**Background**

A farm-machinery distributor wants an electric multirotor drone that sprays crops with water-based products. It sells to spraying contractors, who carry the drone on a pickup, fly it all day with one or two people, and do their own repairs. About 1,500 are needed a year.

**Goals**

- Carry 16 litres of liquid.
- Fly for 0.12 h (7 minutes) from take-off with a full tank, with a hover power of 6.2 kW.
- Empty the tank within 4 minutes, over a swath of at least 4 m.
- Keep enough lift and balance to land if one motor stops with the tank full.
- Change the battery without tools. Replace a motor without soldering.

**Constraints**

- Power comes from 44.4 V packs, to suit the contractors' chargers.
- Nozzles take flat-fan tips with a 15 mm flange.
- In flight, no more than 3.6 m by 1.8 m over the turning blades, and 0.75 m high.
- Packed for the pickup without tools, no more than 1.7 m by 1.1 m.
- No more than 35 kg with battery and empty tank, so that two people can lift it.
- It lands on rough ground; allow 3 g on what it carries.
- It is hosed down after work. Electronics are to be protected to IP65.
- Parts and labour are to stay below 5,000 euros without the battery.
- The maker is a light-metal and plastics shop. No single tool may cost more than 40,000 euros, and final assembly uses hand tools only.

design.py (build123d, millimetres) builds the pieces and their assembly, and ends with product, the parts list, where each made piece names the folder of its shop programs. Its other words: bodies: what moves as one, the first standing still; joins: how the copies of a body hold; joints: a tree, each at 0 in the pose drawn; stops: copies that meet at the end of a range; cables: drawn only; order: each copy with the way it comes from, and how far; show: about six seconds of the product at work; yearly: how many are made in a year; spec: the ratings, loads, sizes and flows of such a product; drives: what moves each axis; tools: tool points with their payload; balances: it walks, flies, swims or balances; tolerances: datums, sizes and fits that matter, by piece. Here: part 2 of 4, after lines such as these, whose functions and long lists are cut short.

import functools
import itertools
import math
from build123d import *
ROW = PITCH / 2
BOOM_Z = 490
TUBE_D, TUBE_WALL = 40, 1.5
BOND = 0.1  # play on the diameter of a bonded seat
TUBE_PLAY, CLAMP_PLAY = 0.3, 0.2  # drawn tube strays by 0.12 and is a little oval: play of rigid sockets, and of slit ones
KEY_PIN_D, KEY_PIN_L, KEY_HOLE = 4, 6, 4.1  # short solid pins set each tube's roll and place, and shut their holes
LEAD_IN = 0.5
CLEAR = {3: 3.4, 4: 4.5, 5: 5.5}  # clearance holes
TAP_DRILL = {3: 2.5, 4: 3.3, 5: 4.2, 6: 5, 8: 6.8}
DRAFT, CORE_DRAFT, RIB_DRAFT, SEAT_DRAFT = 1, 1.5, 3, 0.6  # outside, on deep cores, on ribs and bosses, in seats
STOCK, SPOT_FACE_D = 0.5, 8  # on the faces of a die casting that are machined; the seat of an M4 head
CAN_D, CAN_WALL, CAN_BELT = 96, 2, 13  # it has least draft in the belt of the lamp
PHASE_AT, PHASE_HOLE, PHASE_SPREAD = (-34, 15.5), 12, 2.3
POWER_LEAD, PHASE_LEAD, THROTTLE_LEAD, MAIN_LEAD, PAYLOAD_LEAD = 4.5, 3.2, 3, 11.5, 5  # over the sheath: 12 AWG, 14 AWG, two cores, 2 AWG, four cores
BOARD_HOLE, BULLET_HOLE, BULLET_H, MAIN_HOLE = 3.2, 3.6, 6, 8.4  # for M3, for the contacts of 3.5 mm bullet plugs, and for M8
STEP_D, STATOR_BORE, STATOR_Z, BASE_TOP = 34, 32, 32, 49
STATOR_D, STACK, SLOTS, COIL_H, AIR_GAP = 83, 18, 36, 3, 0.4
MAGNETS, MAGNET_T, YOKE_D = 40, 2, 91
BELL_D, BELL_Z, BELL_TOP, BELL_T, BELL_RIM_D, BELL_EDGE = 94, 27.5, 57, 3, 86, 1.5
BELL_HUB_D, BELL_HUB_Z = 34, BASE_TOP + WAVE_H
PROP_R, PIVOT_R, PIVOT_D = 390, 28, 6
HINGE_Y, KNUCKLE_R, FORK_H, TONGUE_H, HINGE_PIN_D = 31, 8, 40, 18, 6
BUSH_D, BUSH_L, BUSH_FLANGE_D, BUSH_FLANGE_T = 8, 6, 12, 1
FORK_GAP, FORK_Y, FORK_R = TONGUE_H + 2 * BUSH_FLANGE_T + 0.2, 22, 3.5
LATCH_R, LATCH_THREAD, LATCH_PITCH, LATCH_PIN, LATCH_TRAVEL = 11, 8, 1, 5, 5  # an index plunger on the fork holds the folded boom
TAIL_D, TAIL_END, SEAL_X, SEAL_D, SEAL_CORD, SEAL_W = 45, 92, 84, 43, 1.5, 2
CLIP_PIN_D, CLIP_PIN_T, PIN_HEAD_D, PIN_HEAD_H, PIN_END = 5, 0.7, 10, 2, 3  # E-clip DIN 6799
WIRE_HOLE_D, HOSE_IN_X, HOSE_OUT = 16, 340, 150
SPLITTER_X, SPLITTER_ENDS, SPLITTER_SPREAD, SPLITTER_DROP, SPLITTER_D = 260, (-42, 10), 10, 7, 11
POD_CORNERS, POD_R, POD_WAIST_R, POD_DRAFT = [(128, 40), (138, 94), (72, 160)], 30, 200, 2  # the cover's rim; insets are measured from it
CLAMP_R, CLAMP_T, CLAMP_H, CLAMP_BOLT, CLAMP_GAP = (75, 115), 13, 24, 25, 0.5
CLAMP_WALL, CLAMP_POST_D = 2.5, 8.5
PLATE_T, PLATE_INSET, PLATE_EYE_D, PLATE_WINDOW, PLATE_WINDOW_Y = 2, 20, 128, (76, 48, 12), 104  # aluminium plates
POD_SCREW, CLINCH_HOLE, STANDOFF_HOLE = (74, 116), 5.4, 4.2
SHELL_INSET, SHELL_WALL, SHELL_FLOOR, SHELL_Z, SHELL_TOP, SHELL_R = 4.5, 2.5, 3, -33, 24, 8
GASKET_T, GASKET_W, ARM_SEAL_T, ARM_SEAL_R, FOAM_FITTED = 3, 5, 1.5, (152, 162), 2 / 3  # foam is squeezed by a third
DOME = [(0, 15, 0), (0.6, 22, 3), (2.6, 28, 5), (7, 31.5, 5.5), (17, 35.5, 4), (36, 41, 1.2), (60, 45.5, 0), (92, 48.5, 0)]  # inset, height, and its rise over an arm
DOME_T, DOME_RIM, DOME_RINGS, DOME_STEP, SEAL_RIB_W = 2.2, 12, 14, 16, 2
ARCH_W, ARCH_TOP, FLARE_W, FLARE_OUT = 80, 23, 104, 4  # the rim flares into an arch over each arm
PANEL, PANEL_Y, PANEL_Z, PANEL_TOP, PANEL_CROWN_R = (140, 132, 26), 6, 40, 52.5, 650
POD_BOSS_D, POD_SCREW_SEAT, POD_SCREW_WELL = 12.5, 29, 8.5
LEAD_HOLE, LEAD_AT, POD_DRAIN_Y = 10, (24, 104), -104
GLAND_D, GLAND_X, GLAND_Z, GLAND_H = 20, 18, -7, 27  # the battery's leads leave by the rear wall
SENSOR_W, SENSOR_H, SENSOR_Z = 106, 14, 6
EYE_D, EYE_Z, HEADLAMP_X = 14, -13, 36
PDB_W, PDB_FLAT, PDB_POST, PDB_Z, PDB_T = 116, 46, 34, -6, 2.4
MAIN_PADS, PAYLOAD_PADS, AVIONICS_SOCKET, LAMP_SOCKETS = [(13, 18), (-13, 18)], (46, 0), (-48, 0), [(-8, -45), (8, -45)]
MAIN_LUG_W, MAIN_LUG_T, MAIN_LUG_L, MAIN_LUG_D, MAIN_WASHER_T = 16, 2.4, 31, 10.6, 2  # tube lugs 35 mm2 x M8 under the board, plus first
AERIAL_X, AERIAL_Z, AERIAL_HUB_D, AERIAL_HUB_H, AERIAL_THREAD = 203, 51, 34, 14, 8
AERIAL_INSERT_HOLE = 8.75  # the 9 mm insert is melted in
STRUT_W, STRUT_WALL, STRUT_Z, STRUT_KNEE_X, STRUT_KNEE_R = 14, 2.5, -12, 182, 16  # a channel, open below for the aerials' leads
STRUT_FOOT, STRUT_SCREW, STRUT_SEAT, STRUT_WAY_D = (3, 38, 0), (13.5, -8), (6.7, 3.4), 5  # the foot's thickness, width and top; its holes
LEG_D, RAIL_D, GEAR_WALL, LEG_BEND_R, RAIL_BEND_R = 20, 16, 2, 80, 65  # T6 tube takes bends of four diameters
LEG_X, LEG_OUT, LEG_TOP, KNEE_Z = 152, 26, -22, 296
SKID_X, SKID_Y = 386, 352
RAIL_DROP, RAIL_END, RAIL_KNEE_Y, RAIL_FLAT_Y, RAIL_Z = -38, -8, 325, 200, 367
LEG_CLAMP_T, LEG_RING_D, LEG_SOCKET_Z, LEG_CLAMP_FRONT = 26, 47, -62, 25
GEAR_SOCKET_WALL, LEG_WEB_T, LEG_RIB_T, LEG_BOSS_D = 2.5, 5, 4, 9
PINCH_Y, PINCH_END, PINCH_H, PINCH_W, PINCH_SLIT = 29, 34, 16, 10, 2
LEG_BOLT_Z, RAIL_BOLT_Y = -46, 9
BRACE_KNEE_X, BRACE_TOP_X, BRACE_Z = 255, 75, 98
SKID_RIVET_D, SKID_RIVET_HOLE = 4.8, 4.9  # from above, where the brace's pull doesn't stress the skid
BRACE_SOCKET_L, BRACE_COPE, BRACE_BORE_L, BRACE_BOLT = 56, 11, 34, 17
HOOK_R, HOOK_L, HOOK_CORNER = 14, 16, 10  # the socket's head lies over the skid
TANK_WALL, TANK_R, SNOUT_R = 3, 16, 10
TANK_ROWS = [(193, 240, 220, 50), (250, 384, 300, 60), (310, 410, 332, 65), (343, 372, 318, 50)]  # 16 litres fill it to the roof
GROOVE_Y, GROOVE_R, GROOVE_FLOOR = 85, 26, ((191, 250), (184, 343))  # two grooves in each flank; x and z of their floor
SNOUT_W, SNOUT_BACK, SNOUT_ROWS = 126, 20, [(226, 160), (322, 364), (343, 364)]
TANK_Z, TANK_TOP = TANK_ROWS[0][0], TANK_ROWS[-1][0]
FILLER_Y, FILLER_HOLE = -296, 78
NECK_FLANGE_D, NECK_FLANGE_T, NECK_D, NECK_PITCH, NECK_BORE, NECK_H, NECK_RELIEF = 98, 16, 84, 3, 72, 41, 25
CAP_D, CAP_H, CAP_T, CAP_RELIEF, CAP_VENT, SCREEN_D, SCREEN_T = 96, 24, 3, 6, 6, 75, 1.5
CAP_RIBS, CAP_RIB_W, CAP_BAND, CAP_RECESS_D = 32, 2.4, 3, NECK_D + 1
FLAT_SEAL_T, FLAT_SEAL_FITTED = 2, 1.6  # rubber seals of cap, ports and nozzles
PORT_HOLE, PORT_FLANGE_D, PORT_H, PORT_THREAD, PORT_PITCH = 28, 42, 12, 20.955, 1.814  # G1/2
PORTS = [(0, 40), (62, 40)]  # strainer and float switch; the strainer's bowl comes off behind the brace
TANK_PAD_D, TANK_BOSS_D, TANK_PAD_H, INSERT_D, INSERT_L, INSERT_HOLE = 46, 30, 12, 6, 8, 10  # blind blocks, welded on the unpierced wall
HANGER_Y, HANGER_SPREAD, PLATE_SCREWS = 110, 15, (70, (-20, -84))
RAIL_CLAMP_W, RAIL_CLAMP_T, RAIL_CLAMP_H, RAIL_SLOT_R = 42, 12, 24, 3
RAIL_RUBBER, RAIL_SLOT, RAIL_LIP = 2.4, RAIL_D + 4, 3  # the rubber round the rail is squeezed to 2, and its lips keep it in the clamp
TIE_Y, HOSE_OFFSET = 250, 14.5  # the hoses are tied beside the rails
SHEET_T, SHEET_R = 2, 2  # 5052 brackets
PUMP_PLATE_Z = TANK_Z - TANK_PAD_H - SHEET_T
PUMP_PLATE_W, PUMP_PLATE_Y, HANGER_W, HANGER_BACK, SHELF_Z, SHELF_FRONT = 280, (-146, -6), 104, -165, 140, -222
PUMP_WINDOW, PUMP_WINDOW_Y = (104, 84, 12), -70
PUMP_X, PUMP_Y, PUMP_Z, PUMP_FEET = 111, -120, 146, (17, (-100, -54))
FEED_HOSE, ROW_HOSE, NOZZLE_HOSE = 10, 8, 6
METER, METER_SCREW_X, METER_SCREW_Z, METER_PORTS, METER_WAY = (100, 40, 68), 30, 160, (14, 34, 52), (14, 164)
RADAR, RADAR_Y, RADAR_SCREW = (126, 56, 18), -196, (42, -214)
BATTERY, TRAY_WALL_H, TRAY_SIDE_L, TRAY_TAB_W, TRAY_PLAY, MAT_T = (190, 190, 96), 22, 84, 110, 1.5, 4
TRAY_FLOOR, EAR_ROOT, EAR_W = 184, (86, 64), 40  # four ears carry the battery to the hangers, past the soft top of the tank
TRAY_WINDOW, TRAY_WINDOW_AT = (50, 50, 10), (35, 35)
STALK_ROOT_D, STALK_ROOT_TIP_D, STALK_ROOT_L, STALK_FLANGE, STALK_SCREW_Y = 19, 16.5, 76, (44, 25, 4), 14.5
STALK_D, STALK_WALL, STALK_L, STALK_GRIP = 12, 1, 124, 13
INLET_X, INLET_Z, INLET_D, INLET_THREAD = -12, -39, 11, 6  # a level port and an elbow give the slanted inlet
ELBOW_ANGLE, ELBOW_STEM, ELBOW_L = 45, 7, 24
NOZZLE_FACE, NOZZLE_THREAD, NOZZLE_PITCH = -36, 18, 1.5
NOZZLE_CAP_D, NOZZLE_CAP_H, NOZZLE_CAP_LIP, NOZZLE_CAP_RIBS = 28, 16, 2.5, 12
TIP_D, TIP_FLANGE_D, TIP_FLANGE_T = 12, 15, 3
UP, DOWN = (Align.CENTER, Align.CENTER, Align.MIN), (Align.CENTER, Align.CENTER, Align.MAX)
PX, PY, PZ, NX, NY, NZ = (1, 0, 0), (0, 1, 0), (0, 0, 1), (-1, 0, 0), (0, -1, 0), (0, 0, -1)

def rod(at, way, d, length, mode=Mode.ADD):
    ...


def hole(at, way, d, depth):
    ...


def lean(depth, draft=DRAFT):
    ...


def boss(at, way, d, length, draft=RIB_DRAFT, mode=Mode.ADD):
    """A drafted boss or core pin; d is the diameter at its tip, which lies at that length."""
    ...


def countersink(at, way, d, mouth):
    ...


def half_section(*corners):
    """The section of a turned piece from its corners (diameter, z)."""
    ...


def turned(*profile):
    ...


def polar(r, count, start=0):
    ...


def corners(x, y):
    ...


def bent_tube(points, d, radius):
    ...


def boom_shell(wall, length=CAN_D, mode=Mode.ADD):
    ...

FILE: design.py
def make_fold_pin():
    d, groove, end = HINGE_PIN_D - 0.03, -FORK_H - 0.1, -FORK_H - PIN_END
    with BuildPart() as pin:
        revolve(half_section(
            (0, end), (d - 1, end), (d, end + 0.5), (d, groove - 0.8), (CLIP_PIN_D, groove - 0.8), (CLIP_PIN_D, groove), (d, groove), (d, 0),
            (PIN_HEAD_D, 0), (PIN_HEAD_D, PIN_HEAD_H - 0.5), (PIN_HEAD_D - 1, PIN_HEAD_H), (0, PIN_HEAD_H)))
    return pin.part


# ---------------------------------------------------------------- hub and pod
@functools.cache
def pod_outline(inset=0, z=0):
    half = [(x, -y) for x, y in POD_CORNERS[::-1]] + POD_CORNERS
    with BuildSketch(Plane.XY.offset(z), mode=Mode.PRIVATE) as outline:
        Polygon([(way * x, way * y) for way in (1, -1) for x, y in half], align=None)
        waist = outline.vertices().group_by(lambda v: round(abs(v.Y)))[0]
        fillet(outline.vertices() - waist, POD_R)
        fillet(outline.vertices().group_by(lambda v: round(abs(v.Y)))[0], POD_WAIST_R)
        if inset:
            offset(amount=-inset)
    return outline.sketch


def pod_wall(heading, reach):
    """On the outside of a wall of the shell at the arms' height: x points out of it, z up along it."""
    return Rot(Z=heading) * Pos(reach - SHELL_INSET - lean(SHELL_TOP, POD_DRAFT), 0, 0) * Rot(Y=POD_DRAFT)


FRONT, REAR = (pod_wall(heading, POD_CORNERS[-1][1]) for heading in (-90, 90))
LEFT, RIGHT = (pod_wall(heading, POD_CORNERS[0][0]) for heading in (180, 0))


def clamp_bolts():
    return [tuple((Rot(Z=a) * Pos(r, side * CLAMP_BOLT)).position)[:2] for a in (225, 315, 135, 45) for r in CLAMP_R for side in (-1, 1)]


def hub_plate(bolt_d):
    with BuildSketch(mode=Mode.PRIVATE) as plate:
        add(pod_outline(PLATE_INSET))
        with Locations((0, -PLATE_WINDOW_Y), (0, PLATE_WINDOW_Y)):
            RectangleRounded(*PLATE_WINDOW, mode=Mode.SUBTRACT)
        with Locations(clamp_bolts()):
            Circle(bolt_d / 2, mode=Mode.SUBTRACT)
        with Locations(corners(*POD_SCREW)):
            Circle(CLEAR[4] / 2, mode=Mode.SUBTRACT)
    return plate.sketch


def make_lower_hub_plate():
    with BuildPart() as plate:
        extrude(hub_plate(CLINCH_HOLE), amount=PLATE_T)
        for x, y in polar(PDB_POST, 4):
            hole((x, y, 0), PZ, STANDOFF_HOLE, PLATE_T)
    return plate.part


def make_upper_hub_plate():
    with BuildPart() as plate:
        extrude(hub_plate(CLEAR[4]), amount=PLATE_T)
        hole((0, 0, 0), PZ, PLATE_EYE_D, PLATE_T)
    return plate.part


def cored_holes(spots, d, low, high):
    """The die's pins for through holes; they stand on the joint face."""
    with BuildPart(mode=Mode.PRIVATE) as pins:
        for x, y in spots:
            boss((x, y, low), PZ, d, high - low, CORE_DRAFT)
    return pins.part


def arm_clamp_core():
    with BuildPart(mode=Mode.PRIVATE) as core:
        boom_shell(0)
        add(cored_holes([(0, side * CLAMP_BOLT) for side in (-1, 1)], CLEAR[4], CLAMP_GAP / 2, CLAMP_H))
    return core.part


def arm_clamp_casting():
    joint = CLAMP_GAP / 2
    with BuildPart(mode=Mode.PRIVATE) as clamp:
        boom_shell(CLAMP_WALL)
        with BuildSketch(Plane.XY.offset(joint)):
            Rectangle(CLAMP_T, CAN_D)
        extrude(amount=CLAMP_H, taper=CORE_DRAFT, mode=Mode.INTERSECT)
        with BuildSketch(Plane.XY.offset(CLAMP_H)):
            Rectangle(CLAMP_WALL, 2 * CLAMP_BOLT)
        extrude(amount=joint - CLAMP_H, taper=-CORE_DRAFT)
        for y in (-CLAMP_BOLT, 0, CLAMP_BOLT):
            boss((0, y, joint), PZ, CLAMP_POST_D, CLAMP_H - joint, CORE_DRAFT)
        add(arm_clamp_core(), mode=Mode.SUBTRACT)
    return clamp.part


def make_arm_clamp():
    with BuildPart() as clamp:
        add(arm_clamp_casting())
        hole((0, 0, 0), PZ, KEY_PIN_D, CLAMP_H)
    return clamp.part


def make_distribution_board():
    with BuildPart() as board:
        with BuildSketch():
            Rectangle(PDB_W, PDB_W)
            Rectangle(2 * PDB_FLAT, 2 * PDB_FLAT, rotation=45, mode=Mode.INTERSECT)
            with Locations(polar(PDB_POST, 4)):
                Circle(BOARD_HOLE / 2, mode=Mode.SUBTRACT)
            with Locations(MAIN_PADS):
                Circle(MAIN_HOLE / 2, mode=Mode.SUBTRACT)
        extrude(amount=PDB_T)
    return board.part


def tub(inset, floor, radius):
    with BuildPart(mode=Mode.PRIVATE) as body:
        extrude(pod_outline(inset, SHELL_TOP), amount=SHELL_TOP - floor, dir=NZ, taper=POD_DRAFT)
        fillet(body.faces().sort_by(Axis.Z)[0].edges(), radius)
    return body.part


@functools.cache
def shell_room():
    """What the mould's core forms: the inside, less the bosses under the hub, with the pins for the floor's holes."""
    with BuildPart(mode=Mode.PRIVATE) as room:
        add(tub(SHELL_INSET + SHELL_WALL, SHELL_Z + SHELL_FLOOR, SHELL_R - SHELL_WALL))
        for x, y in corners(*POD_SCREW):
            boss((x, y, SHELL_Z), PZ, POD_BOSS_D, -CLAMP_H - PLATE_T - SHELL_Z, mode=Mode.SUBTRACT)
            rod((x, y, -POD_SCREW_SEAT), PZ, CLEAR[4], CLAMP_H)
        for (x, y), d in ((LEAD_AT, LEAD_HOLE), ((0, POD_DRAIN_Y), CAP_VENT)):
            rod((x, y, SHELL_Z), PZ, d, 2 * SHELL_FLOOR)
    return room.part


def wall_cores(wall, holes, window=None):
    """What a slide forms in one wall: holes (y, z, d) and a window (z, width, height). They run level, with play for the wall's lean."""
    level = wall * Rot(Y=-POD_DRAFT)
    with BuildPart(mode=Mode.PRIVATE) as cores:
        with BuildSketch(Plane.YZ):
            for y, z, d in holes:
                with Locations((y, z)):
                    Circle(d / 2)
            if window:
                with Locations((0, window[0])):
                    RectangleRounded(*window[1:], 3.2)
        extrude(amount=2 * SHELL_WALL, both=True)
    return level * cores.part


def shell_cores():
    strut = [(0, STRUT_SCREW[1], STRUT_WAY_D)] + [(side * STRUT_SCREW[0], STRUT_SCREW[1], CLEAR[3]) for side in (-1, 1)]
    return [wall_cores(FRONT, [(y, EYE_Z, EYE_D + 0.4) for y in (-HEADLAMP_X, 0, HEADLAMP_X)], (SENSOR_Z, SENSOR_W + 0.4, SENSOR_H + 0.4)),
            wall_cores(REAR, [(side * GLAND_X, GLAND_Z, GLAND_D + 0.4) for side in (-1, 1)]), wall_cores(LEFT, strut), wall_cores(RIGHT, strut)]


@functools.cache
def shell_moulding():
    with BuildPart(mode=Mode.PRIVATE) as shell:
        add(tub(SHELL_INSET, SHELL_Z, SHELL_R))
        for x, y in corners(*POD_SCREW):
            boss((x, y, SHELL_Z), PZ, POD_SCREW_WELL, -POD_SCREW_SEAT - SHELL_Z, mode=Mode.SUBTRACT)
        add([shell_room(), *shell_cores()], mode=Mode.SUBTRACT)
    return shell.part


def make_pod_shell():
    with BuildPart() as shell:
        add(shell_moulding())
        for x, y in polar(1, 4, 45):
            hole((0, 0, 0), (x, y, 0), TUBE_D + 2 * FOAM_FITTED * ARM_SEAL_T, ROW)
    return shell.part


def make_pod_gasket():
    outside = SHELL_INSET + (SHELL_WALL - GASKET_W) / 2
    with BuildPart() as gasket:
        extrude(pod_outline(outside), amount=GASKET_T)
        extrude(pod_outline(outside + GASKET_W), amount=GASKET_T, mode=Mode.SUBTRACT)
    return gasket.part


@functools.cache
def rim_points():
    """Round the cover's rim, each with the way out of it."""
    points = []
    for edge in pod_outline().edges():
        count = math.ceil(edge.length / DOME_STEP)
        for u in ((k + 0.5) / count for k in range(count)):
            out = (edge % u).cross(Vector(PZ))
            points.append((edge @ u, out * math.copysign(1, out.dot(edge @ u))))
    return sorted(points, key=lambda pair: math.atan2(pair[0].X, pair[0].Y))


def dome_ring(inset, z, rise):
    """A line round the cover. Near the rim it keeps its distance from the outline, and swells over the arms; further in it turns into an ellipse."""
    (a, _), (_, b), rim, points = POD_CORNERS[0], POD_CORNERS[-1], [point for point, _ in rim_points()], []
    further = max(inset - DOME_RIM, 0) / a
    for point, out in rim_points():
        beside = abs(abs(point.X) - abs(point.Y)) / math.sqrt(2)
        swell = math.cos(math.pi * min(beside / FLARE_W, 0.5)) ** 2
        point = point - out * (min(inset, DOME_RIM) - FLARE_OUT * swell * max(1 - inset / DOME_RIM, 0))
        ellipse = point / math.hypot(point.X / (a - DOME_RIM), point.Y / (b - DOME_RIM))
        points.append((point + (ellipse - point) * math.tanh(3 * further)) * (1 - further) + Vector(0, 0, z + rise * swell))
    steps = [0, *itertools.accumulate((p - q).length for p, q in zip(rim, rim[1:] + rim[:1]))]
    return Wire([Edge.make_spline(points, periodic=True, parameters=steps)])


@functools.cache
def dome(wall=0):
    """The cover as a solid, one wall inside its skin."""
    rings, profile, (width, length, corner) = [], Edge.make_spline(DOME), PANEL
    for k in range(DOME_RINGS + 1):
        u = (k / DOME_RINGS) ** 1.5
        (inset, z, rise), (run, climb, _) = profile @ u, profile % u if k else PY
        slope = math.atan2(climb, run)
        rings.append(dome_ring(inset + wall * math.sin(slope), z - wall * math.cos(slope), rise))
    with BuildPart(mode=Mode.PRIVATE) as body:
        with BuildSketch(Plane.XY.offset(PANEL_Z - wall)):
            with Locations((0, PANEL_Y)):
                RectangleRounded(width + 12 - wall, length + 12 - wall, corner + 6 - wall / 2)
        extrude(amount=PANEL_TOP - PANEL_Z + 1, taper=40)
        with Locations(Pos(0, 0, PANEL_TOP - PANEL_CROWN_R) * Rot(Y=90)):
            Sphere(PANEL_CROWN_R - wall, mode=Mode.INTERSECT)
        add(Solid.make_loft(rings))
    return body.part


def arches():
    rise = ARCH_TOP - DOME[0][1]
    radius = (ARCH_W ** 2 / 4 + rise ** 2) / (2 * rise)
    with BuildPart(mode=Mode.PRIVATE) as room:
        for x, y in polar(CLAMP_R[1], 4, 45):
            rod((x, y, ARCH_TOP - radius), (x, y, 0), 2 * radius, ROW / 2)
    return room.part


@functools.cache
def cover_room():
    """What the mould's core forms: the inside, less the rib that bears on the gasket and the screws' bosses."""
    middle = SHELL_INSET + SHELL_WALL / 2
    with BuildPart(mode=Mode.PRIVATE) as rib:
        for side, mode in ((-1, Mode.ADD), (1, Mode.SUBTRACT)):
            extrude(pod_outline(middle + side * SEAL_RIB_W / 2, SHELL_TOP + FOAM_FITTED * GASKET_T), amount=CLAMP_H, dir=PZ, taper=side * CORE_DRAFT, mode=mode)
    with BuildPart(mode=Mode.PRIVATE) as room:
        add(dome(DOME_T))
        add(rib.part, mode=Mode.SUBTRACT)
        for x, y in corners(*POD_SCREW):
            boss((x, y, PANEL_TOP), NZ, POD_BOSS_D, PANEL_TOP - CLAMP_H - PLATE_T, POD_DRAFT, Mode.SUBTRACT)
    return room.part


def screw_wells():
    with BuildPart(mode=Mode.PRIVATE) as wells:
        for x, y in corners(*POD_SCREW):
            boss((x, y, PANEL_TOP), NZ, POD_SCREW_WELL, PANEL_TOP - POD_SCREW_SEAT, POD_DRAFT)
            rod((x, y, CLAMP_H + PLATE_T), PZ, CLEAR[4], CLAMP_H / 2)
    return wells.part


def make_pod_cover():
    with BuildPart() as cover:
        add(dome())
        for room in (cover_room(), arches(), screw_wells()):
            add(room, mode=Mode.SUBTRACT)
    return cover.part


STRUT_ROOT = (RIGHT * Pos(0, 0, STRUT_Z)).position
STRUT_SLANT = (Vector(STRUT_KNEE_X, 0, AERIAL_Z) - STRUT_ROOT).normalized()


def along_strut(width, low, high, radius=0, draft=RIB_DRAFT):
    """A section between two heights above the strut's middle line, run from inside the pod to the aerials' axis."""
    start = Plane(STRUT_ROOT - STRUT_SLANT * 2 * STRUT_W, x_dir=PY, z_dir=STRUT_SLANT)
    with BuildPart(mode=Mode.PRIVATE) as bar:
        with BuildLine() as path:
            FilletPolyline([start.origin, (STRUT_KNEE_X, 0, AERIAL_Z), (AERIAL_X, 0, AERIAL_Z)], radius=STRUT_KNEE_R)
        with BuildSketch(start) as section:
            Polygon(*[(side * (width / 2 - lean(z + AERIAL_HUB_H / 2, draft)), z) for side, z in ((-1, low), (1, low), (1, high), (-1, high))], align=None)
            if radius:
                fillet(section.vertices().group_by(Axis.Y)[-1], radius)
        sweep(path=path.wire())
    return bar.part


def strut_room():
    """What the mould's core forms: the channel, and the hub's hollow round its ribbed boss."""
    half, boss_d = AERIAL_HUB_H / 2, AERIAL_THREAD + 1 + 2 * STRUT_WALL
    with BuildPart(mode=Mode.PRIVATE) as room:
        boss((AERIAL_X, 0, AERIAL_Z - half), PZ, AERIAL_HUB_D - 2 * STRUT_WALL - 2 * lean(AERIAL_HUB_H, POD_DRAFT), AERIAL_HUB_H - STRUT_WALL, POD_DRAFT)
        add(along_strut(STRUT_W - 2 * STRUT_WALL, -half, half - STRUT_WALL, 2.5))
        split(bisect_by=Plane(RIGHT * Pos(STRUT_FOOT[0], 0, 0) * Rot(Y=90)))
        boss((AERIAL_X, 0, AERIAL_Z + half), NZ, boss_d, AERIAL_HUB_H, DRAFT, Mode.SUBTRACT)
        with BuildSketch(Plane.XY.offset(AERIAL_Z - half)):
            with Locations((AERIAL_X, 0)):
                Rectangle(1.5, AERIAL_HUB_D)
        extrude(amount=AERIAL_HUB_H, taper=-DRAFT, mode=Mode.SUBTRACT)
        boss((AERIAL_X, 0, AERIAL_Z - half), PZ, AERIAL_INSERT_HOLE, half, SEAT_DRAFT)
    return room.part


def under_strut(width):
    return along_strut(width, -STRUT_KNEE_R + 1, -AERIAL_HUB_H / 2, draft=0)


@functools.cache
def strut_moulding():
    (thick, width, top), half = STRUT_FOOT, AERIAL_HUB_H / 2
    with BuildPart(mode=Mode.PRIVATE) as strut:
        with BuildSketch(Plane.XY.offset(top)):
            with Locations((RIGHT.position.X, 0)):
                RectangleRounded(2 * thick, width, thick - 1)
        extrude(amount=STRUT_Z - STRUT_W - top, taper=-DRAFT)
        add(under_strut(2 * width), mode=Mode.SUBTRACT)
        add(along_strut(STRUT_W, -half, half - 0.5, 5))
        split(bisect_by=Plane(RIGHT * Rot(Y=90)))
        boss((AERIAL_X, 0, AERIAL_Z - half), PZ, AERIAL_HUB_D - 2 * lean(AERIAL_HUB_H, POD_DRAFT), AERIAL_HUB_H, POD_DRAFT)
        fillet(strut.faces().sort_by(Axis.Z)[-1].edges(), 0.4)
        add(strut_room(), mode=Mode.SUBTRACT)
        boss((AERIAL_X, 0, AERIAL_Z + half), NZ, AERIAL_INSERT_HOLE, half, SEAT_DRAFT, Mode.SUBTRACT)  # each end takes a heat-set insert
    return strut.part


def strut_holes():
    """(mouth, way, d, depth): the leads' way into the boss, which also drains it, and through the foot; then the screws' holes."""
    (y, z), (_, seat), out = STRUT_SCREW, STRUT_SEAT, (RIGHT * Pos(PX)).position - RIGHT.position
    return [(Vector(AERIAL_X + AERIAL_HUB_D / 2, 0, AERIAL_Z), Vector(NX), 4, AERIAL_HUB_D - 8), ((RIGHT * Pos(0, 0, z)).position, out, STRUT_WAY_D, seat),
            *[((RIGHT * Pos(seat, side * y, z)).position, -out, CLEAR[3], seat + 1) for side in (-1, 1)]]


def make_aerial_strut():
    with BuildPart() as strut:
        add(strut_moulding())
        for drilled in strut_holes():
            hole(*drilled)
        for mouth, inward, d, _ in strut_holes()[2:]:
            countersink(mouth - inward, inward, d, STRUT_SEAT[0] + 2)
    return strut.part


# ---------------------------------------------------------------- landing gear
def mirrored(half, axis):
    return half + [tuple(-v if k == axis else v for k, v in enumerate(p)) for p in half[::-1]]


LOOP_PATH = mirrored([(LEG_X, -ROW - LEG_OUT, BOOM_Z + LEG_TOP), (LEG_X, -ROW - LEG_OUT, KNEE_Z), (SKID_X, -SKID_Y, LEG_D / 2)], 1)
RAIL_PATH = mirrored([(0, -ROW + RAIL_END, BOOM_Z + RAIL_DROP), (0, -RAIL_KNEE_Y, BOOM_Z + RAIL_DROP), (0, -RAIL_FLAT_Y, RAIL_Z)], 1)
BRACE_END = SKID_X - BRACE_COPE - BRACE_SOCKET_L + BRACE_BORE_L
BRACE_PATH = mirrored([(-BRACE_END, 0, LEG_D / 2), (-BRACE_KNEE_X, 0, LEG_D / 2), (-BRACE_TOP_X, 0, BRACE_Z)], 0)


def make_landing_loop():
    with BuildPart() as loop:
        add(bent_tube(LOOP_PATH, LEG_D, LEG_BEND_R))
        for side in (-1, 1):
            hole((LEG_X - LEG_D, side * (ROW + LEG_OUT), BOOM_Z + LEG_BOLT_Z), PX, CLEAR[4], 2 * LEG_D)
        hole((SKID_X, 0, LEG_D / 2), PZ, SKID_RIVET_HOLE, LEG_D)
    return loop.part


def make_tank_rail():
    with BuildPart() as rail:
        add(bent_tube(RAIL_PATH, RAIL_D, RAIL_BEND_R))
        for side in (-1, 1):
            hole((-RAIL_D, side * (ROW - RAIL_BOLT_Y), BOOM_Z + RAIL_DROP), PX, CLEAR[4], 2 * RAIL_D)
    return rail.part


def make_cross_brace():
    with BuildPart() as brace:
        add(bent_tube(BRACE_PATH, RAIL_D, RAIL_BEND_R))
        for side in (-1, 1):
            hole((side * (BRACE_END - BRACE_BOLT), -RAIL_D, LEG_D / 2), PY, CLEAR[4], 2 * RAIL_D)
    return brace.part


def hook_outline():
    with BuildSketch(mode=Mode.PRIVATE) as outline:
        Circle(LEG_D / 2)
        Rectangle(HOOK_R, LEG_D, align=(Align.MIN, Align.CENTER))
    return outline.sketch


def make_brace_socket():
    """Its head lies over the skid, whose axis is y; +x is up."""
    end, bore = BRACE_COPE + BRACE_SOCKET_L, RAIL_D + TUBE_PLAY
    with BuildPart() as socket:
        with BuildSketch(Plane.XY.offset(HOOK_L)):
            Rectangle(HOOK_R, LEG_D, align=(Align.MIN, Align.CENTER))
        extrude(amount=-HOOK_L - HOOK_R)
        fillet(socket.edges().filter_by(Axis.Y).group_by(Axis.Z)[0].sort_by(Axis.X)[-1], HOOK_CORNER)
        rod((0, 0, BRACE_COPE), PZ, LEG_D, BRACE_SOCKET_L)
        chamfer(socket.edges().sort_by(Axis.Z)[-1], LEAD_IN)
        hole((0, 0, end), NZ, bore, BRACE_BORE_L)
        countersink((0, 0, end), NZ, bore, bore + 2 * LEAD_IN)
        hole((0, -LEG_D, 0), PY, LEG_D + CLAMP_PLAY, 2 * LEG_D)
        hole((0, 0, 0), PX, SKID_RIVET_HOLE, HOOK_R)
        hole((0, -LEG_D, end - BRACE_BORE_L + BRACE_BOLT), PY, CLEAR[4], 2 * LEG_D)
    return socket.part


LEG_SOCKETS = [((0, -LEG_OUT, LEG_SOCKET_Z), PZ, LEG_D + TUBE_PLAY, LEG_TOP - LEG_SOCKET_Z),
               ((0, LEG_CLAMP_FRONT, RAIL_DROP), NY, RAIL_D + TUBE_PLAY, LEG_CLAMP_FRONT - RAIL_END)]  # mouth, way, bore, depth


LEG_BOLTS = [(-LEG_OUT, LEG_BOLT_Z), (RAIL_BOLT_Y, RAIL_DROP)]


def leg_clamp_cores():
    """What the die's two slides form: the sockets, with stock for the drill."""
    cores = []
    for mouth, inward, d, depth in LEG_SOCKETS:
        with BuildPart(mode=Mode.PRIVATE) as core:
            boss(mouth, inward, d - STOCK - 2 * lean(depth), depth, DRAFT)
        cores.append(core.part)
    return cores


@functools.cache
def leg_clamp_casting():
    """The die parts in the plane of the two sockets."""
    half, seat, rim = LEG_CLAMP_T / 2, TUBE_D + CLAMP_PLAY - STOCK, LEG_RING_D - 2 * lean(LEG_CLAMP_T / 2, CORE_DRAFT)
    with BuildPart(mode=Mode.PRIVATE) as clamp:
        revolve(half_section((0, -half), (rim, -half), (LEG_RING_D, 0), (rim, half), (0, half)).rotate(Axis.Y, 90), Axis.X)
        for mouth, inward, d, depth in LEG_SOCKETS:
            outside = d + 2 * GEAR_SOCKET_WALL
            with Locations(Plane(mouth, x_dir=PX, z_dir=inward)):
                add(turned((0, 0), (outside, 0), (outside, depth + 1), (outside - 5, depth + 3), (3, depth + 4), (0, depth + 4)))
        with BuildSketch(Plane.YZ):  # web
            Polygon((-LEG_OUT - 8, LEG_TOP), (-LEG_OUT, LEG_SOCKET_Z + 4), (RAIL_END + 4, RAIL_DROP - 6), (LEG_CLAMP_FRONT - 3, RAIL_DROP + 4), (TUBE_D / 2, 0), (-TUBE_D / 2, 6), align=None)
        extrude(amount=LEG_WEB_T / 2, both=True, taper=RIB_DRAFT)
        for start, end, reach in (((-LEG_OUT - 2, LEG_TOP - 1), (-TUBE_D / 2 + 1, -6), half - 2), ((0, RAIL_DROP), (0, -TUBE_D / 2), half - 4)):  # ribs from the sockets to the ring
            with BuildSketch(Plane.YZ):
                SlotCenterPoint((Vector(start) + Vector(end)) / 2, end, LEG_RIB_T)
            extrude(amount=reach, both=True, taper=RIB_DRAFT)
        with BuildSketch(Plane.YZ):
            RectangleRounded(PINCH_END, PINCH_H + 2 * STOCK, 1.5, align=(Align.MIN, Align.CENTER))
        extrude(amount=PINCH_W / 2, both=True, taper=RIB_DRAFT)
        for side in (-1, 1):
            for y, z in LEG_BOLTS:
                boss((0, y, z), (side, 0, 0), LEG_BOSS_D, half)
            boss((side * half, 0, 0), (-side, 0, 0), seat - 2 * lean(half, 2), half, 2, Mode.SUBTRACT)
        add(leg_clamp_cores(), mode=Mode.SUBTRACT)
    return clamp.part


def make_leg_clamp():
    """A slit ring round the boom, with a socket for the leg and one for the tank rail; +y is inboard."""
    bore = TUBE_D + CLAMP_PLAY
    with BuildPart() as clamp:
        add(leg_clamp_casting())
        hole((-LEG_CLAMP_T, 0, 0), PX, bore, 2 * LEG_CLAMP_T)
        Box(2 * LEG_CLAMP_T, 2 * PINCH_END, PINCH_SLIT, align=(Align.CENTER, Align.MIN, Align.CENTER), mode=Mode.SUBTRACT)
        for side in (-1, 1):
            countersink((side * LEG_CLAMP_T / 2, 0, 0), (-side, 0, 0), bore, bore + 2 * LEAD_IN)
        for mouth, inward, d, depth in LEG_SOCKETS:
            hole(mouth, inward, d, depth)
            countersink(mouth, inward, d, d + 2 * LEAD_IN)
        for y, z in LEG_BOLTS:
            hole((-LEG_CLAMP_T, y, z), PX, CLEAR[4], 2 * LEG_CLAMP_T)
        hole((0, PINCH_Y, PINCH_H / 2), PZ, SPOT_FACE_D, PINCH_H)
        hole((0, PINCH_Y, 0), PZ, CLEAR[4], PINCH_H)
        hole((0, PINCH_Y, 0), NZ, 4, PINCH_H)
    return clamp.part


# ---------------------------------------------------------------- tank and what it carries
def wall_steps(outline, wall):
    """How far each corner (reach, z) of a side moves in and up, from the skin to the inside of the wall."""
    inward = [Vector(0, 1)] + [Vector(z0 - z1, r1 - r0).normalized() for (r0, z0), (r1, z1) in zip(outline, outline[1:])] + [Vector(0, -1)]
    return [(a + b) * wall / (1 + a.dot(b)) for a, b in zip(inward, inward[1:])]


@functools.cache
def tank_halves(wall):
    """Belly and snout, one wall inside their skin."""
    def softened(solid, radius):
        return solid.fillet(radius - wall, [e for e in solid.edges() if abs((e @ 0).Z - (e @ 1).Z) < 0.01 and abs((e @ 0).Z - (e @ 0.5).Z) < 0.01])
    with BuildPart() as belly:
        for (z, width, length, corner), step in zip(TANK_ROWS, wall_steps([((w + l) / 4, z) for z, w, l, _ in TANK_ROWS], wall)):
            with BuildSketch(Plane.XY.offset(z + step.Y)):
                RectangleRounded(width + 2 * step.X, length + 2 * step.X, corner + step.X)
        loft(ruled=True)
    with BuildPart() as snout:
        for (z, reach), step in zip(SNOUT_ROWS, wall_steps([(reach, z) for z, reach in SNOUT_ROWS], wall)):
            with BuildSketch(Plane.XY.offset(z + step.Y)):
                with Locations((0, -(reach + step.X + SNOUT_BACK) / 2)):
                    SlotOverall(reach + step.X - SNOUT_BACK, SNOUT_W - 2 * wall, rotation=90)
        loft(ruled=True)
    with BuildPart() as grooved:
        add(softened(belly.part, TANK_R))
        for sx, y in corners(1, GROOVE_Y):
            low, high = (Vector(sx * (x + GROOVE_R), y, z) for x, z in GROOVE_FLOOR)
            hole(2 * low - high, high - low, 2 * (GROOVE_R + wall), 3 * (high - low).length)
    return grooved.part, softened(snout.part, SNOUT_R)


def tank_body(wall=0):
    belly, snout = tank_halves(wall)
    return belly + snout


HANGERS = corners(LEG_X, HANGER_Y)
HANGER_HOLES = [(x + side * HANGER_SPREAD, y) for x, y in HANGERS for side in (-1, 1)]
PLATE_HOLES = [(side * PLATE_SCREWS[0], y) for y in PLATE_SCREWS[1] for side in (-1, 1)]
PUMP_HOLES = [(side * PUMP_X + x, y) for side in (-1, 1) for y in PUMP_FEET[1] for x in (-PUMP_FEET[0], PUMP_FEET[0])]


def make_tank():
    belly, snout = tank_halves(TANK_WALL - 1.2)
    with BuildPart(mode=Mode.PRIVATE) as corner:  # the wall turns in a radius where the snout leaves the belly; drawn as a step
        with Locations([(side * SNOUT_W / 2, -TANK_ROWS[2][2] / 2, TANK_TOP - SNOUT_R - TANK_WALL) for side in (-1, 1)]):
            Box(2 * TANK_R, 4 * TANK_R, TANK_TOP - TANK_ROWS[1][0] - TANK_R, align=DOWN)
        add(belly, mode=Mode.INTERSECT)
        add(snout, mode=Mode.INTERSECT)
    with BuildPart() as tank:
        add(tank_body())
        add(tank_body(TANK_WALL), mode=Mode.SUBTRACT)
        add(corner.part, mode=Mode.SUBTRACT)
        hole((0, FILLER_Y, TANK_TOP), NZ, FILLER_HOLE, 2 * TANK_WALL)
        for x, y in PORTS:
            hole((x, y, TANK_Z), PZ, PORT_HOLE, 2 * TANK_WALL)
    return tank.part


def make_filler_neck():
    spigot, relief = FILLER_HOLE - 0.2, NECK_D - 4
    with BuildPart() as neck:
        revolve(half_section(
            (NECK_BORE, -TANK_WALL), (spigot, -TANK_WALL), (spigot, 0), (NECK_FLANGE_D, 0), (NECK_FLANGE_D, NECK_FLANGE_T), (relief, NECK_FLANGE_T),
            (relief, NECK_RELIEF), (NECK_D, NECK_RELIEF), (NECK_D, NECK_H), (SCREEN_D + 0.4, NECK_H), (SCREEN_D + 0.4, NECK_H - SCREEN_T), (NECK_BORE, NECK_H - SCREEN_T)))
    return neck.part


def cap_blank(d, height, bore, end, vent, ribs):
    """A screw cap before it is hollowed, mouth up and seal face at z = 0; ribs give the grip."""
    top, outside = height - end, bore + 2 * end
    with BuildPart(mode=Mode.PRIVATE) as cap:
        boss((0, 0, top), NZ, outside, height, DRAFT)
        with BuildSketch(Plane.XY.offset(top)):
            with PolarLocations(d / 2 - 0.2, ribs):
                Rectangle((d - bore) / 2 - 1, CAP_RIB_W, align=(Align.MAX, Align.CENTER))
        extrude(amount=-height, taper=DRAFT)
        boss((0, 0, top), NZ, d - 2 * lean(CAP_BAND), CAP_BAND, DRAFT)
        revolve(half_section((0, -end), (outside - end, -end), (d + end, (d - outside) / 2), (d + end, top), (0, top)), mode=Mode.INTERSECT)
        hole((0, 0, 0), NZ, vent, end)
    return cap.part


def tank_cap_blank():
    return cap_blank(CAP_D, CAP_H, NECK_D, CAP_T, CAP_VENT, CAP_RIBS).rotate(Axis.X, 180)


def make_tank_cap():
    with BuildPart() as cap:
        add(tank_cap_blank())
        hole((0, 0, 0), NZ, NECK_D, CAP_H)
        hole((0, 0, 0), NZ, CAP_RECESS_D, CAP_RELIEF)  # keeps the seal
    return cap.part


def make_cap_seal():
    with BuildPart() as seal:
        Cylinder(CAP_RECESS_D / 2, FLAT_SEAL_T, align=UP)
        hole((0, 0, 0), PZ, NECK_BORE - 4, FLAT_SEAL_T)
    return seal.part


def make_tank_port():
    spigot = PORT_HOLE - 0.2
    with BuildPart() as port:
        revolve(half_section(
            (PORT_THREAD, -PORT_H), (PORT_FLANGE_D - 2, -PORT_H), (PORT_FLANGE_D, 1 - PORT_H), (PORT_FLANGE_D, 0), (spigot, 0), (spigot, TANK_WALL), (PORT_THREAD, TANK_WALL)))
    return port.part

def welded_block(d, holes):
    """It is welded on at z = 0, and takes a heat-set insert in each blind hole."""
    with BuildPart() as block:
        Cylinder(d / 2, TANK_PAD_H, align=UP)
        chamfer(block.edges().sort_by(Axis.Z)[-1], 1)
        for x in holes:
            hole((x, 0, TANK_PAD_H), NZ, INSERT_D, INSERT_HOLE)
    return block.part


def make_tank_pad():  # spreads a hanger's pull over the roof, close to the side wall
    return welded_block(TANK_PAD_D, (-HANGER_SPREAD, HANGER_SPREAD))


def make_tank_boss():
    return welded_block(TANK_BOSS_D, (0,))


def damper_block():
    height = RAIL_D / 2 + RAIL_RUBBER
    with BuildPart(mode=Mode.PRIVATE) as block:
        with BuildSketch():
            Rectangle(2 * height, RAIL_CLAMP_T + RAIL_LIP)
        extrude(amount=height, taper=DRAFT)
        fillet(block.edges().filter_by(Axis.Y).group_by(Axis.Z)[-1], RAIL_SLOT_R)
        with BuildSketch():
            with GridLocations(0, RAIL_CLAMP_T + RAIL_LIP, 1, 2):
                Rectangle(RAIL_SLOT + 2 * RAIL_LIP, RAIL_LIP)
        extrude(amount=height, taper=DRAFT)
    return block.part


def make_tank_damper():  # one of two rubber halves round a rail
    with BuildPart() as pad:
        add(damper_block())
        hole((0, -RAIL_CLAMP_T, 0), PY, RAIL_D, 2 * RAIL_CLAMP_T)
    return pad.part


def rail_clamp_core():
    with BuildPart(mode=Mode.PRIVATE) as core:
        with BuildSketch():
            Rectangle(RAIL_SLOT + lean(RAIL_SLOT, RIB_DRAFT), 2 * RAIL_CLAMP_T)
        extrude(amount=RAIL_SLOT, taper=RIB_DRAFT)
        fillet(core.edges().filter_by(Axis.Y).group_by(Axis.Z)[-1], RAIL_SLOT_R)
        add(cored_holes([(side * HANGER_SPREAD, 0) for side in (-1, 1)], CLEAR[5], 0, RAIL_CLAMP_H))
    return core.part


def make_rail_clamp():  # hangs the tank on a rail without a hole in it
    with BuildPart() as clamp:
        with BuildSketch():
            RectangleRounded(RAIL_CLAMP_W, RAIL_CLAMP_T, 4)
        extrude(amount=RAIL_CLAMP_H, taper=DRAFT)
        add(rail_clamp_core(), mode=Mode.SUBTRACT)
    return clamp.part


def bent_strip(plane, points, width):
    """Sheet that follows the line of its middle through round bends."""
    with BuildSketch(plane, mode=Mode.PRIVATE) as edge:
        with BuildLine():
            FilletPolyline(points, radius=SHEET_R + SHEET_T / 2)
        trace(line_width=SHEET_T)
    extrude(edge.sketch, amount=width / 2, both=True)


def make_battery_tray():
    """Open at the rear, where the battery slides out."""
    mid, half_w, half_l = SHEET_T / 2, *(size / 2 + TRAY_PLAY + SHEET_T / 2 for size in BATTERY[:2])
    with BuildPart() as tray:
        bent_strip(Plane.XZ, [(-half_w, TRAY_WALL_H), (-half_w, mid), (half_w, mid), (half_w, TRAY_WALL_H)], TRAY_SIDE_L)
        bent_strip(Plane.YZ, [(-half_l, TRAY_WALL_H), (-half_l, mid), (0, mid)], TRAY_TAB_W)
        with BuildSketch():
            RectangleRounded(TRAY_FLOOR, TRAY_FLOOR, 2)
            for root, tip in zip(corners(*EAR_ROOT), HANGERS):
                SlotCenterPoint(((root[0] + tip[0]) / 2, (root[1] + tip[1]) / 2), tip, EAR_W)
            with Locations(HANGERS):
                Circle(TANK_PAD_D / 2)
        extrude(amount=SHEET_T)
        with BuildSketch():
            with Locations(corners(*TRAY_WINDOW_AT)):
                RectangleRounded(*TRAY_WINDOW)
        extrude(amount=SHEET_T, mode=Mode.SUBTRACT)
        for x, y in HANGER_HOLES:
            hole((x, y, 0), PZ, CLEAR[5], SHEET_T)
    return tray.part


def make_battery_mat():
    with BuildPart() as mat:
        with BuildSketch():
            RectangleRounded(BATTERY[0] - 14, BATTERY[1] - 14, 8)
        extrude(amount=MAT_T)
    return mat.part


def make_pump_plate():
    """Carries the pumps; its front steps down to a shelf for the flow meter and the terrain radar."""
    (front, back), mid = PUMP_PLATE_Y, SHEET_T / 2
    with BuildPart() as plate:
        with BuildSketch(Plane.XY.offset(PUMP_PLATE_Z)):
            with Locations((0, (front + back) / 2)):
                RectangleRounded(PUMP_PLATE_W, back - front, 10)
            with Locations((0, PUMP_WINDOW_Y)):
                RectangleRounded(*PUMP_WINDOW, mode=Mode.SUBTRACT)
        extrude(amount=SHEET_T)
        bent_strip(Plane.YZ, [(front, PUMP_PLATE_Z + mid), (HANGER_BACK + mid, PUMP_PLATE_Z + mid), (HANGER_BACK + mid, SHELF_Z + mid), (SHELF_FRONT, SHELF_Z + mid)], HANGER_W)
        for x, y in PLATE_HOLES:
            hole((x, y, PUMP_PLATE_Z), PZ, CLEAR[5], SHEET_T)
        for x, y in PUMP_HOLES:
            hole((x, y, PUMP_PLATE_Z), PZ, CLEAR[4], SHEET_T)
        for side in (-1, 1):
            hole((side * METER_SCREW_X, HANGER_BACK, METER_SCREW_Z), PY, CLEAR[4], SHEET_T)
            hole((side * RADAR_SCREW[0], RADAR_SCREW[1], SHELF_Z), PZ, CLEAR[4], SHEET_T)
        hole((0, HANGER_BACK, METER_WAY[1]), PY, METER_WAY[0], SHEET_T)
    return plate.part


# ---------------------------------------------------------------- nozzle stalk
INLET_AT, INLET_WAY = (INLET_X, 0, INLET_Z), Vector(-math.cos(math.radians(ELBOW_ANGLE)), 0, math.sin(math.radians(ELBOW_ANGLE)))


def stalk_root_cores():
    """The rooms that the mould's three slides form: the dry hollow at the top, the stalk's socket, the inlet."""
    socket, bore = -STALK_ROOT_L + STALK_GRIP, STALK_D - 2 * STALK_WALL
    with BuildPart(mode=Mode.PRIVATE) as top:
        revolve(half_section((0, 0), (STALK_ROOT_D - 5, 0), (STALK_ROOT_D - 6.5, INLET_Z + 7), (0, INLET_Z + 7)))
    with BuildPart(mode=Mode.PRIVATE) as bottom:
        revolve(half_section((0, INLET_Z + 4), (bore + 0.4, INLET_Z + 4), (bore + 1, socket), (STALK_D + BOND, socket), (STALK_D + BOND + 0.25, -STALK_ROOT_L), (0, -STALK_ROOT_L)))
    with BuildPart(mode=Mode.PRIVATE) as inlet:
        rod(INLET_AT, PX, TAP_DRILL[INLET_THREAD], -INLET_X)
    return top.part, bottom.part, inlet.part


def stalk_root_skin():
    length, width, thick = STALK_FLANGE
    with BuildPart(mode=Mode.PRIVATE) as skin:
        with BuildSketch():
            Ellipse(width / 2, length / 2)
        extrude(amount=-2 * thick)
        with BuildSketch(Plane.YZ):  # the underside has draft toward both ends
            Polygon((-length, 0), (length, 0), *[(y, (abs(y) - STALK_SCREW_Y) * math.tan(math.radians(DRAFT)) - thick) for y in (length, 0, -length)], align=None)
        extrude(amount=width, both=True, mode=Mode.INTERSECT)
        Cone(STALK_ROOT_TIP_D / 2, STALK_ROOT_D / 2, STALK_ROOT_L, align=DOWN)
        rod(INLET_AT, PX, INLET_D, -INLET_X)
    return skin.part


def make_stalk_root():
    with BuildPart() as root:
        add(stalk_root_skin())
        add(stalk_root_cores()[:2], mode=Mode.SUBTRACT)
        hole(INLET_AT, PX, INLET_THREAD, -INLET_X)
        for y in (-STALK_SCREW_Y, STALK_SCREW_Y):
            hole((0, y, 0), NZ, CLEAR[3], STALK_FLANGE[2] + 1)
    return root.part


def make_stalk():
    with BuildPart() as stalk:
        Cylinder(STALK_D / 2, STALK_L, align=UP)
        hole((0, 0, 0), PZ, STALK_D - 2 * STALK_WALL, STALK_L)
    return stalk.part


def nozzle_cap_blank():
    return cap_blank(NOZZLE_CAP_D, NOZZLE_CAP_H, NOZZLE_THREAD, NOZZLE_CAP_LIP, TIP_D + 0.4, NOZZLE_CAP_RIBS)


def make_nozzle_cap():
    """The tip's flange rests on its lip."""
    with BuildPart() as cap:
        add(nozzle_cap_blank())
        hole((0, 0, 0), PZ, NOZZLE_THREAD, NOZZLE_CAP_H)
        hole((0, 0, 0), PZ, NOZZLE_THREAD + 0.4, TIP_FLANGE_T)  # relief behind the thread
    return cap.part


# ---------------------------------------------------------------- bought: fasteners
THREAD_PITCH = {3: 0.5, 4: 0.7, 5: 0.8}
HEX_KEY = {3: 2, 4: 2.5, 5: 3, 8: 5}
LOCK_NUTS = {3: (5.5, 2.4, 4), 4: (7, 3.2, 5), 8: (13, 6.8, 9.2)}  # ISO 10511: across flats, height of the hexagon, height


def key_socket(z, across, depth):
    with BuildSketch(Plane.XY.offset(z), mode=Mode.PRIVATE) as socket:
        RegularPolygon(across / 2, 6, major_radius=False)
    extrude(socket.sketch, amount=-depth, mode=Mode.SUBTRACT)


def shank(d, length):
    return [(0, -length), (0.76 * d, -length), (d, 0.12 * d - length)]


def make_cap_screw(d, length):  # ISO 4762
    head = 1.5 * d + 1
    with BuildPart() as screw:
        revolve(half_section(*shank(d, length), (d, 0), (head, 0), (head, 0.9 * d), (0.9 * head, d), (0, d)))
        key_socket(d, HEX_KEY[d] + 0.5, 0.55 * d)
    return screw.part


def make_button_screw(d, length):  # ISO 7380
    head, high = min(1.9 * d, 14), 0.55 * d
    with BuildPart() as screw:
        revolve(half_section(*shank(d, length), (d, 0), (head, 0), (head, 0.15 * high), (0.9 * head, 0.4 * high), (0.48 * head, high), (0, high)))
        key_socket(high, HEX_KEY[d], 0.7 * high)
    return screw.part


def make_countersunk_screw(d, length):  # ISO 10642
    with BuildPart() as screw:
        revolve(half_section(*shank(d, length), (d, -0.62 * d), (2.24 * d, 0), (0, 0)))
        key_socket(0, HEX_KEY[d], 0.44 * d)
    return screw.part


def hexagon(across, low, high):
    with BuildSketch(Plane.XY.offset(low), mode=Mode.PRIVATE) as outline:
        RegularPolygon(across / 2, 6, major_radius=False)
    extrude(outline.sketch, amount=high - low)


def make_lock_nut(d):
    across, high, top = LOCK_NUTS[d]
    with BuildPart() as nut:
        hexagon(across, 0, high)
        Cylinder(across / 2 - 0.3, top, align=UP)
        hole((0, 0, 0), PZ, d, top)
    return nut.part


def ring(bore, outside, z0, z1):
    with BuildPart() as part:
        revolve(half_section((bore, z0), (outside, z0), (outside, z1), (bore, z1)))
    return part.part


def make_clinch_nut():
    return turned((4, -0.9), (CLINCH_HOLE, -0.9), (CLINCH_HOLE, 0), (7.9, 0), (7.9, 2), (4, 2))


def make_skid_rivet():  # drawn as set; its swollen blind end is left out
    d, end = SKID_RIVET_D, -10
    return turned((0, end), (d, end), (d, 0), (9.5, 0), (9.5, 0.6), (6, 1.5), (3, 1.7), (3, 0.6), (0, 0.6))


def make_latch_body():
    """Its hexagon seats on z = 0."""
    thread = (FORK_H - FORK_GAP) / 2
    with BuildPart() as body:
        hexagon(10, 0, 4)
        rod((0, 0, 0), NZ, LATCH_THREAD, thread)
        hole((0, 0, 4), NZ, LATCH_PIN + 0.06, thread + 4)
    return body.part


def make_latch_pin():
    tip = (FORK_GAP - FORK_H) / 2 - LATCH_TRAVEL
    return turned((0, tip), (LATCH_PIN - 1, tip), (LATCH_PIN, tip + 0.5), (LATCH_PIN, 4.3), (11, 4.3), (11, 9), (15, 12), (15, 15), (12, 17), (0, 17))


def make_main_lug():
    """Its palm lies on z = 0, and the lead leaves along +x."""
    with BuildPart() as lug:
        with BuildSketch():
            Circle(MAIN_LUG_W / 2)
            Rectangle(MAIN_LUG_W / 2, MAIN_LUG_W, align=(Align.MIN, Align.CENTER))
            Circle(MAIN_HOLE / 2, mode=Mode.SUBTRACT)
        extrude(amount=MAIN_LUG_T)
        with BuildSketch(Plane.XZ):  # the neck rises to the barrel, clear of the solder joints
            Polygon((MAIN_LUG_W / 2, 0), (MAIN_LUG_W, MAIN_LUG_T), (MAIN_LUG_W, MAIN_LUG_D - MAIN_LUG_T), (MAIN_LUG_W / 2, MAIN_LUG_T), align=None)
        extrude(amount=MAIN_LUG_D / 2 - 1, both=True)
        rod((MAIN_LUG_W, 0, MAIN_LUG_D / 2), PX, MAIN_LUG_D, MAIN_LUG_L - MAIN_LUG_W)
    return lug.part


def make_gland():
    """With its sealing ring and dome nut; it seats on z = 0."""
    with BuildPart() as gland:
        revolve(half_section((0, -9), (GLAND_D, -9), (GLAND_D, 0), (24, 0), (24, 0.7 * GLAND_H), (21, 0.9 * GLAND_H), (15, GLAND_H), (0, GLAND_H)))
        hexagon(25, 1, 6.5)
        hexagon(25, 7.5, 17)
        hole((0, 0, -9), PZ, MAIN_LEAD, 2 * GLAND_H)
    return gland.part


def make_gland_nut():
    with BuildPart() as nut:
        hexagon(26, 0, 6)
        hole((0, 0, 0), PZ, GLAND_D, 6)
    return nut.part


def make_hub_post():
    with BuildPart() as post:
        hexagon(7, 0, 2 * CLAMP_H)
        hole((0, 0, 0), PZ, 4, 12)
        hole((0, 0, 2 * CLAMP_H), NZ, 4, 12)
    return post.part


def make_shoulder_screw(shoulder, length, head, high):
    """6 mm shoulder on an M5 thread; the origin is where the shoulder seats."""
    d, top = PIVOT_D - 0.02, shoulder + high
    with BuildPart() as screw:
        revolve(half_section(*shank(5, length), (5, 0), (d, 0), (d, shoulder), (head, shoulder), (head, top - 0.4), (head - 0.8, top), (0, top)))
        key_socket(top, 3, 2.4)
    return screw.part


def make_key_pin():
    """Its grooved half grips the drilled hole, and its plain half enters the tube."""
    with BuildPart() as pin:
        Cylinder(KEY_PIN_D / 2, KEY_PIN_L)
        chamfer(pin.edges().filter_by(GeomType.CIRCLE), 0.3)
    return pin.part


def make_spring_pin(d, length):
    with BuildPart() as pin:
        Cylinder(d / 2, length)
        chamfer(pin.edges().filter_by(GeomType.CIRCLE), 0.3)
        Cylinder(d / 2 - 0.8, length, mode=Mode.SUBTRACT)
    return pin.part


def open_ring(bore, outside, thick, gap):
    with BuildPart() as clip:
        with BuildSketch():
            Circle(outside / 2)
            Circle(bore / 2, mode=Mode.SUBTRACT)
            Rectangle(gap, outside, align=(Align.CENTER, Align.MAX), mode=Mode.SUBTRACT)
        extrude(amount=thick)
    return clip.part


EXTERNAL_CIRCLIP_T = 1  # ring thickness
EXTERNAL_CIRCLIP_LUG = 3.3  # height of the lugs, across the ring
EXTERNAL_CIRCLIP_B = 1.8  # ring's width opposite the gap
EXTERNAL_CIRCLIP_HOLE = 1.7  # plier holes
EXTERNAL_CIRCLIP_WIDE = 3.4  # width of a lug, along the ring
EXTERNAL_CIRCLIP_GROOVE = 11.5  # groove diameter
EXTERNAL_CIRCLIP_GAP = 3.3  # gap between the lugs, fitted


def make_external_circlip_ring():
    inner = EXTERNAL_CIRCLIP_GROOVE / 2  # it sits on the groove's floor
    across = EXTERNAL_CIRCLIP_GAP / 2 + EXTERNAL_CIRCLIP_WIDE / 2  # from the middle to a plier hole
    with BuildPart() as ring:
        with BuildSketch() as flat:
            with Locations((0, 0.2 * EXTERNAL_CIRCLIP_B)):
                Circle(inner + 0.8 * EXTERNAL_CIRCLIP_B)  # off centre: the ring thins towards its lugs
            with Locations((-across, -0.6 * inner), (across, -0.6 * inner)):
                Rectangle(EXTERNAL_CIRCLIP_WIDE, inner + EXTERNAL_CIRCLIP_LUG, align=(Align.CENTER, Align.MAX))
            Circle(inner + EXTERNAL_CIRCLIP_LUG, mode=Mode.INTERSECT)
            Circle(inner, mode=Mode.SUBTRACT)
            Rectangle(EXTERNAL_CIRCLIP_GAP, inner + 2 * EXTERNAL_CIRCLIP_LUG, align=(Align.CENTER, Align.MAX), mode=Mode.SUBTRACT)
            fillet(flat.vertices(), 0.15 * EXTERNAL_CIRCLIP_B)
            down = math.sqrt((inner + EXTERNAL_CIRCLIP_LUG - EXTERNAL_CIRCLIP_HOLE) ** 2 - across**2)
            with Locations((-across, -down), (across, -down)):
                Circle(EXTERNAL_CIRCLIP_HOLE / 2, mode=Mode.SUBTRACT)  # for the pliers
        extrude(amount=EXTERNAL_CIRCLIP_T)
    return ring.part


def make_wave_washer(bore, outside, height):
    def wave(d):
        rise = (height - 0.2) / 2
        return Edge.make_spline([(x, y, rise + rise * math.cos(k * math.pi / 6)) for k, (x, y) in enumerate(polar(d / 2, 36))], periodic=True)
    with BuildPart() as washer:
        extrude(Face.make_surface_from_curves(wave(bore), wave(outside)), amount=0.2, dir=PZ)
    return washer.part


def make_fold_bush():
    bore, low = HINGE_PIN_D, BUSH_FLANGE_T - BUSH_L
    return turned((bore, low), (BUSH_D - 0.6, low), (BUSH_D, low + 0.5), (BUSH_D, 0), (BUSH_FLANGE_D, 0), (BUSH_FLANGE_D, BUSH_FLANGE_T), (bore, BUSH_FLANGE_T))


def make_o_ring():
    with BuildPart() as seal:
        Torus((SEAL_D + SEAL_CORD) / 2, SEAL_CORD / 2)
    return seal.part


def make_grommet(panel_hole, bore, flange):  # pushed into a 3 mm panel, behind which its barb springs out
    return turned((bore, -5), (panel_hole - 1, -5), (panel_hole + 1.4, -3.4), (panel_hole + 1.4, -3), (panel_hole, -3), (panel_hole, 0), (flange, 0), (flange, 1), (flange - 1, 2), (bore, 2))


def make_motor_grommet():
    with BuildPart() as grommet:
        add(make_grommet(PHASE_HOLE, 0, 16))
        for x, y in polar(PHASE_SPREAD, 3, 100):
            hole((x, y, -5), PZ, PHASE_LEAD, 7)
    return grommet.part


def make_boom_grommet():
    """As it lies in the wall of a tube along x: barb, neck and flange."""
    outside, inside = TUBE_D / 2, TUBE_D / 2 - TUBE_WALL
    with BuildPart() as grommet:
        for low, high, d in ((inside - 1, inside, WIRE_HOLE_D + 1.4), (inside, outside, WIRE_HOLE_D), (outside, outside + 1, WIRE_HOLE_D + 4)):
            with BuildPart():
                add(Rot(Y=90) * ring(2 * low, 2 * high, -d, d))
                Cylinder(d / 2, TUBE_D, align=UP, mode=Mode.INTERSECT)
        hole((0, 0, 0), PZ, WIRE_HOLE_D - 3, TUBE_D)
    return grommet.part


def cable_tie(width, *circles):
    """Drawn tight round circles (x, y, d), which follow each other anticlockwise."""
    def loop(more):
        rim = []
        for (x0, y0, d0), (x1, y1, d1) in zip(circles, circles[1:] + circles[:1]):
            a = math.atan2(y1 - y0, x1 - x0) - math.acos((d0 - d1) / 2 / math.hypot(x1 - x0, y1 - y0))
            rim += [(x + (d / 2 + more) * math.cos(a), y + (d / 2 + more) * math.sin(a)) for x, y, d in ((x0, y0, d0), (x1, y1, d1))]
        with BuildSketch(mode=Mode.PRIVATE) as outline:
            Polygon(*rim, align=None)
            for x, y, d in circles:
                with Locations((x, y)):
                    Circle(d / 2 + more)
        return outline.sketch
    with BuildPart() as tie:
        extrude(loop(1) - loop(0), amount=width / 2, both=True)
    return tie.part


def make_hose_tie():
    """Round a rail on the origin and the hose beside it."""
    return cable_tie(3.6, (0, 0, RAIL_D), (HOSE_OFFSET, 0, ROW_HOSE))


def make_splitter_tie():
    """Round a boom and the splitter's two outlets under it; the origin is where they touch."""
    return cable_tie(4.8, (0, TUBE_D / 2, TUBE_D), *[(side * SPLITTER_SPREAD, -SPLITTER_DROP, SPLITTER_D) for side in (-1, 1)])


def make_breather():  # lets air into the tank as it empties, and water out of the pod
    return turned((4, 1), (CAP_VENT + 4, 1), (CAP_VENT + 4, 0), (CAP_VENT, 0), (CAP_VENT, -CAP_T), (CAP_VENT + 1.4, -CAP_T), (CAP_VENT + 1.4, -CAP_T - 0.4), (CAP_VENT - 1, -5), (1, -12),
                  (0, -12), (0, -11), (4, -4))


# ---------------------------------------------------------------- bought: motor parts, electronics, spray parts
def make_stator():
    tips, yoke = STATOR_D / 2 - 1.2, 27
    with BuildPart() as stator:
        revolve(half_section(
            (STATOR_BORE, STATOR_Z), (2 * yoke, STATOR_Z), (2 * yoke, STATOR_Z - COIL_H), (2 * tips - 2, STATOR_Z - COIL_H), (2 * tips, STATOR_Z), (STATOR_D, STATOR_Z),
            (STATOR_D, STATOR_Z + STACK), (2 * tips, STATOR_Z + STACK), (2 * tips - 2, STATOR_Z + STACK + COIL_H), (2 * yoke, STATOR_Z + STACK + COIL_H),
            (2 * yoke, STATOR_Z + STACK), (2 * yoke - 8, STATOR_Z + STACK), (2 * yoke - 8, STATOR_Z + 3), (STATOR_BORE + 5, STATOR_Z + 3),
            (STATOR_BORE + 5, BASE_TOP - 1), (STATOR_BORE, BASE_TOP - 1)))
        with BuildSketch():
            with PolarLocations(yoke - 0.5, SLOTS):
                Rectangle(STATOR_D / 2, 1.2, align=(Align.MIN, Align.CENTER))  # between the coils
        extrude(amount=BELL_TOP, mode=Mode.SUBTRACT)
    return stator.part


def make_magnet_ring():
    bore = STATOR_D / 2 + AIR_GAP
    with BuildPart() as rotor:
        with BuildSketch(Plane.XY.offset(BELL_HUB_Z)):
            Circle(YOKE_D / 2)
            Circle(bore, mode=Mode.SUBTRACT)
            with PolarLocations(bore + MAGNET_T, MAGNETS):
                Rectangle(2 * MAGNET_T, 1, align=(Align.MAX, Align.CENTER), mode=Mode.SUBTRACT)  # between the magnets
        extrude(amount=-STACK)
    return rotor.part


def case(width, length, height, corner=3):
    """A small unit's case, standing on z = 0."""
    with BuildSketch(mode=Mode.PRIVATE) as plan:
        RectangleRounded(width, length, corner)
    extrude(plan.sketch, amount=height)
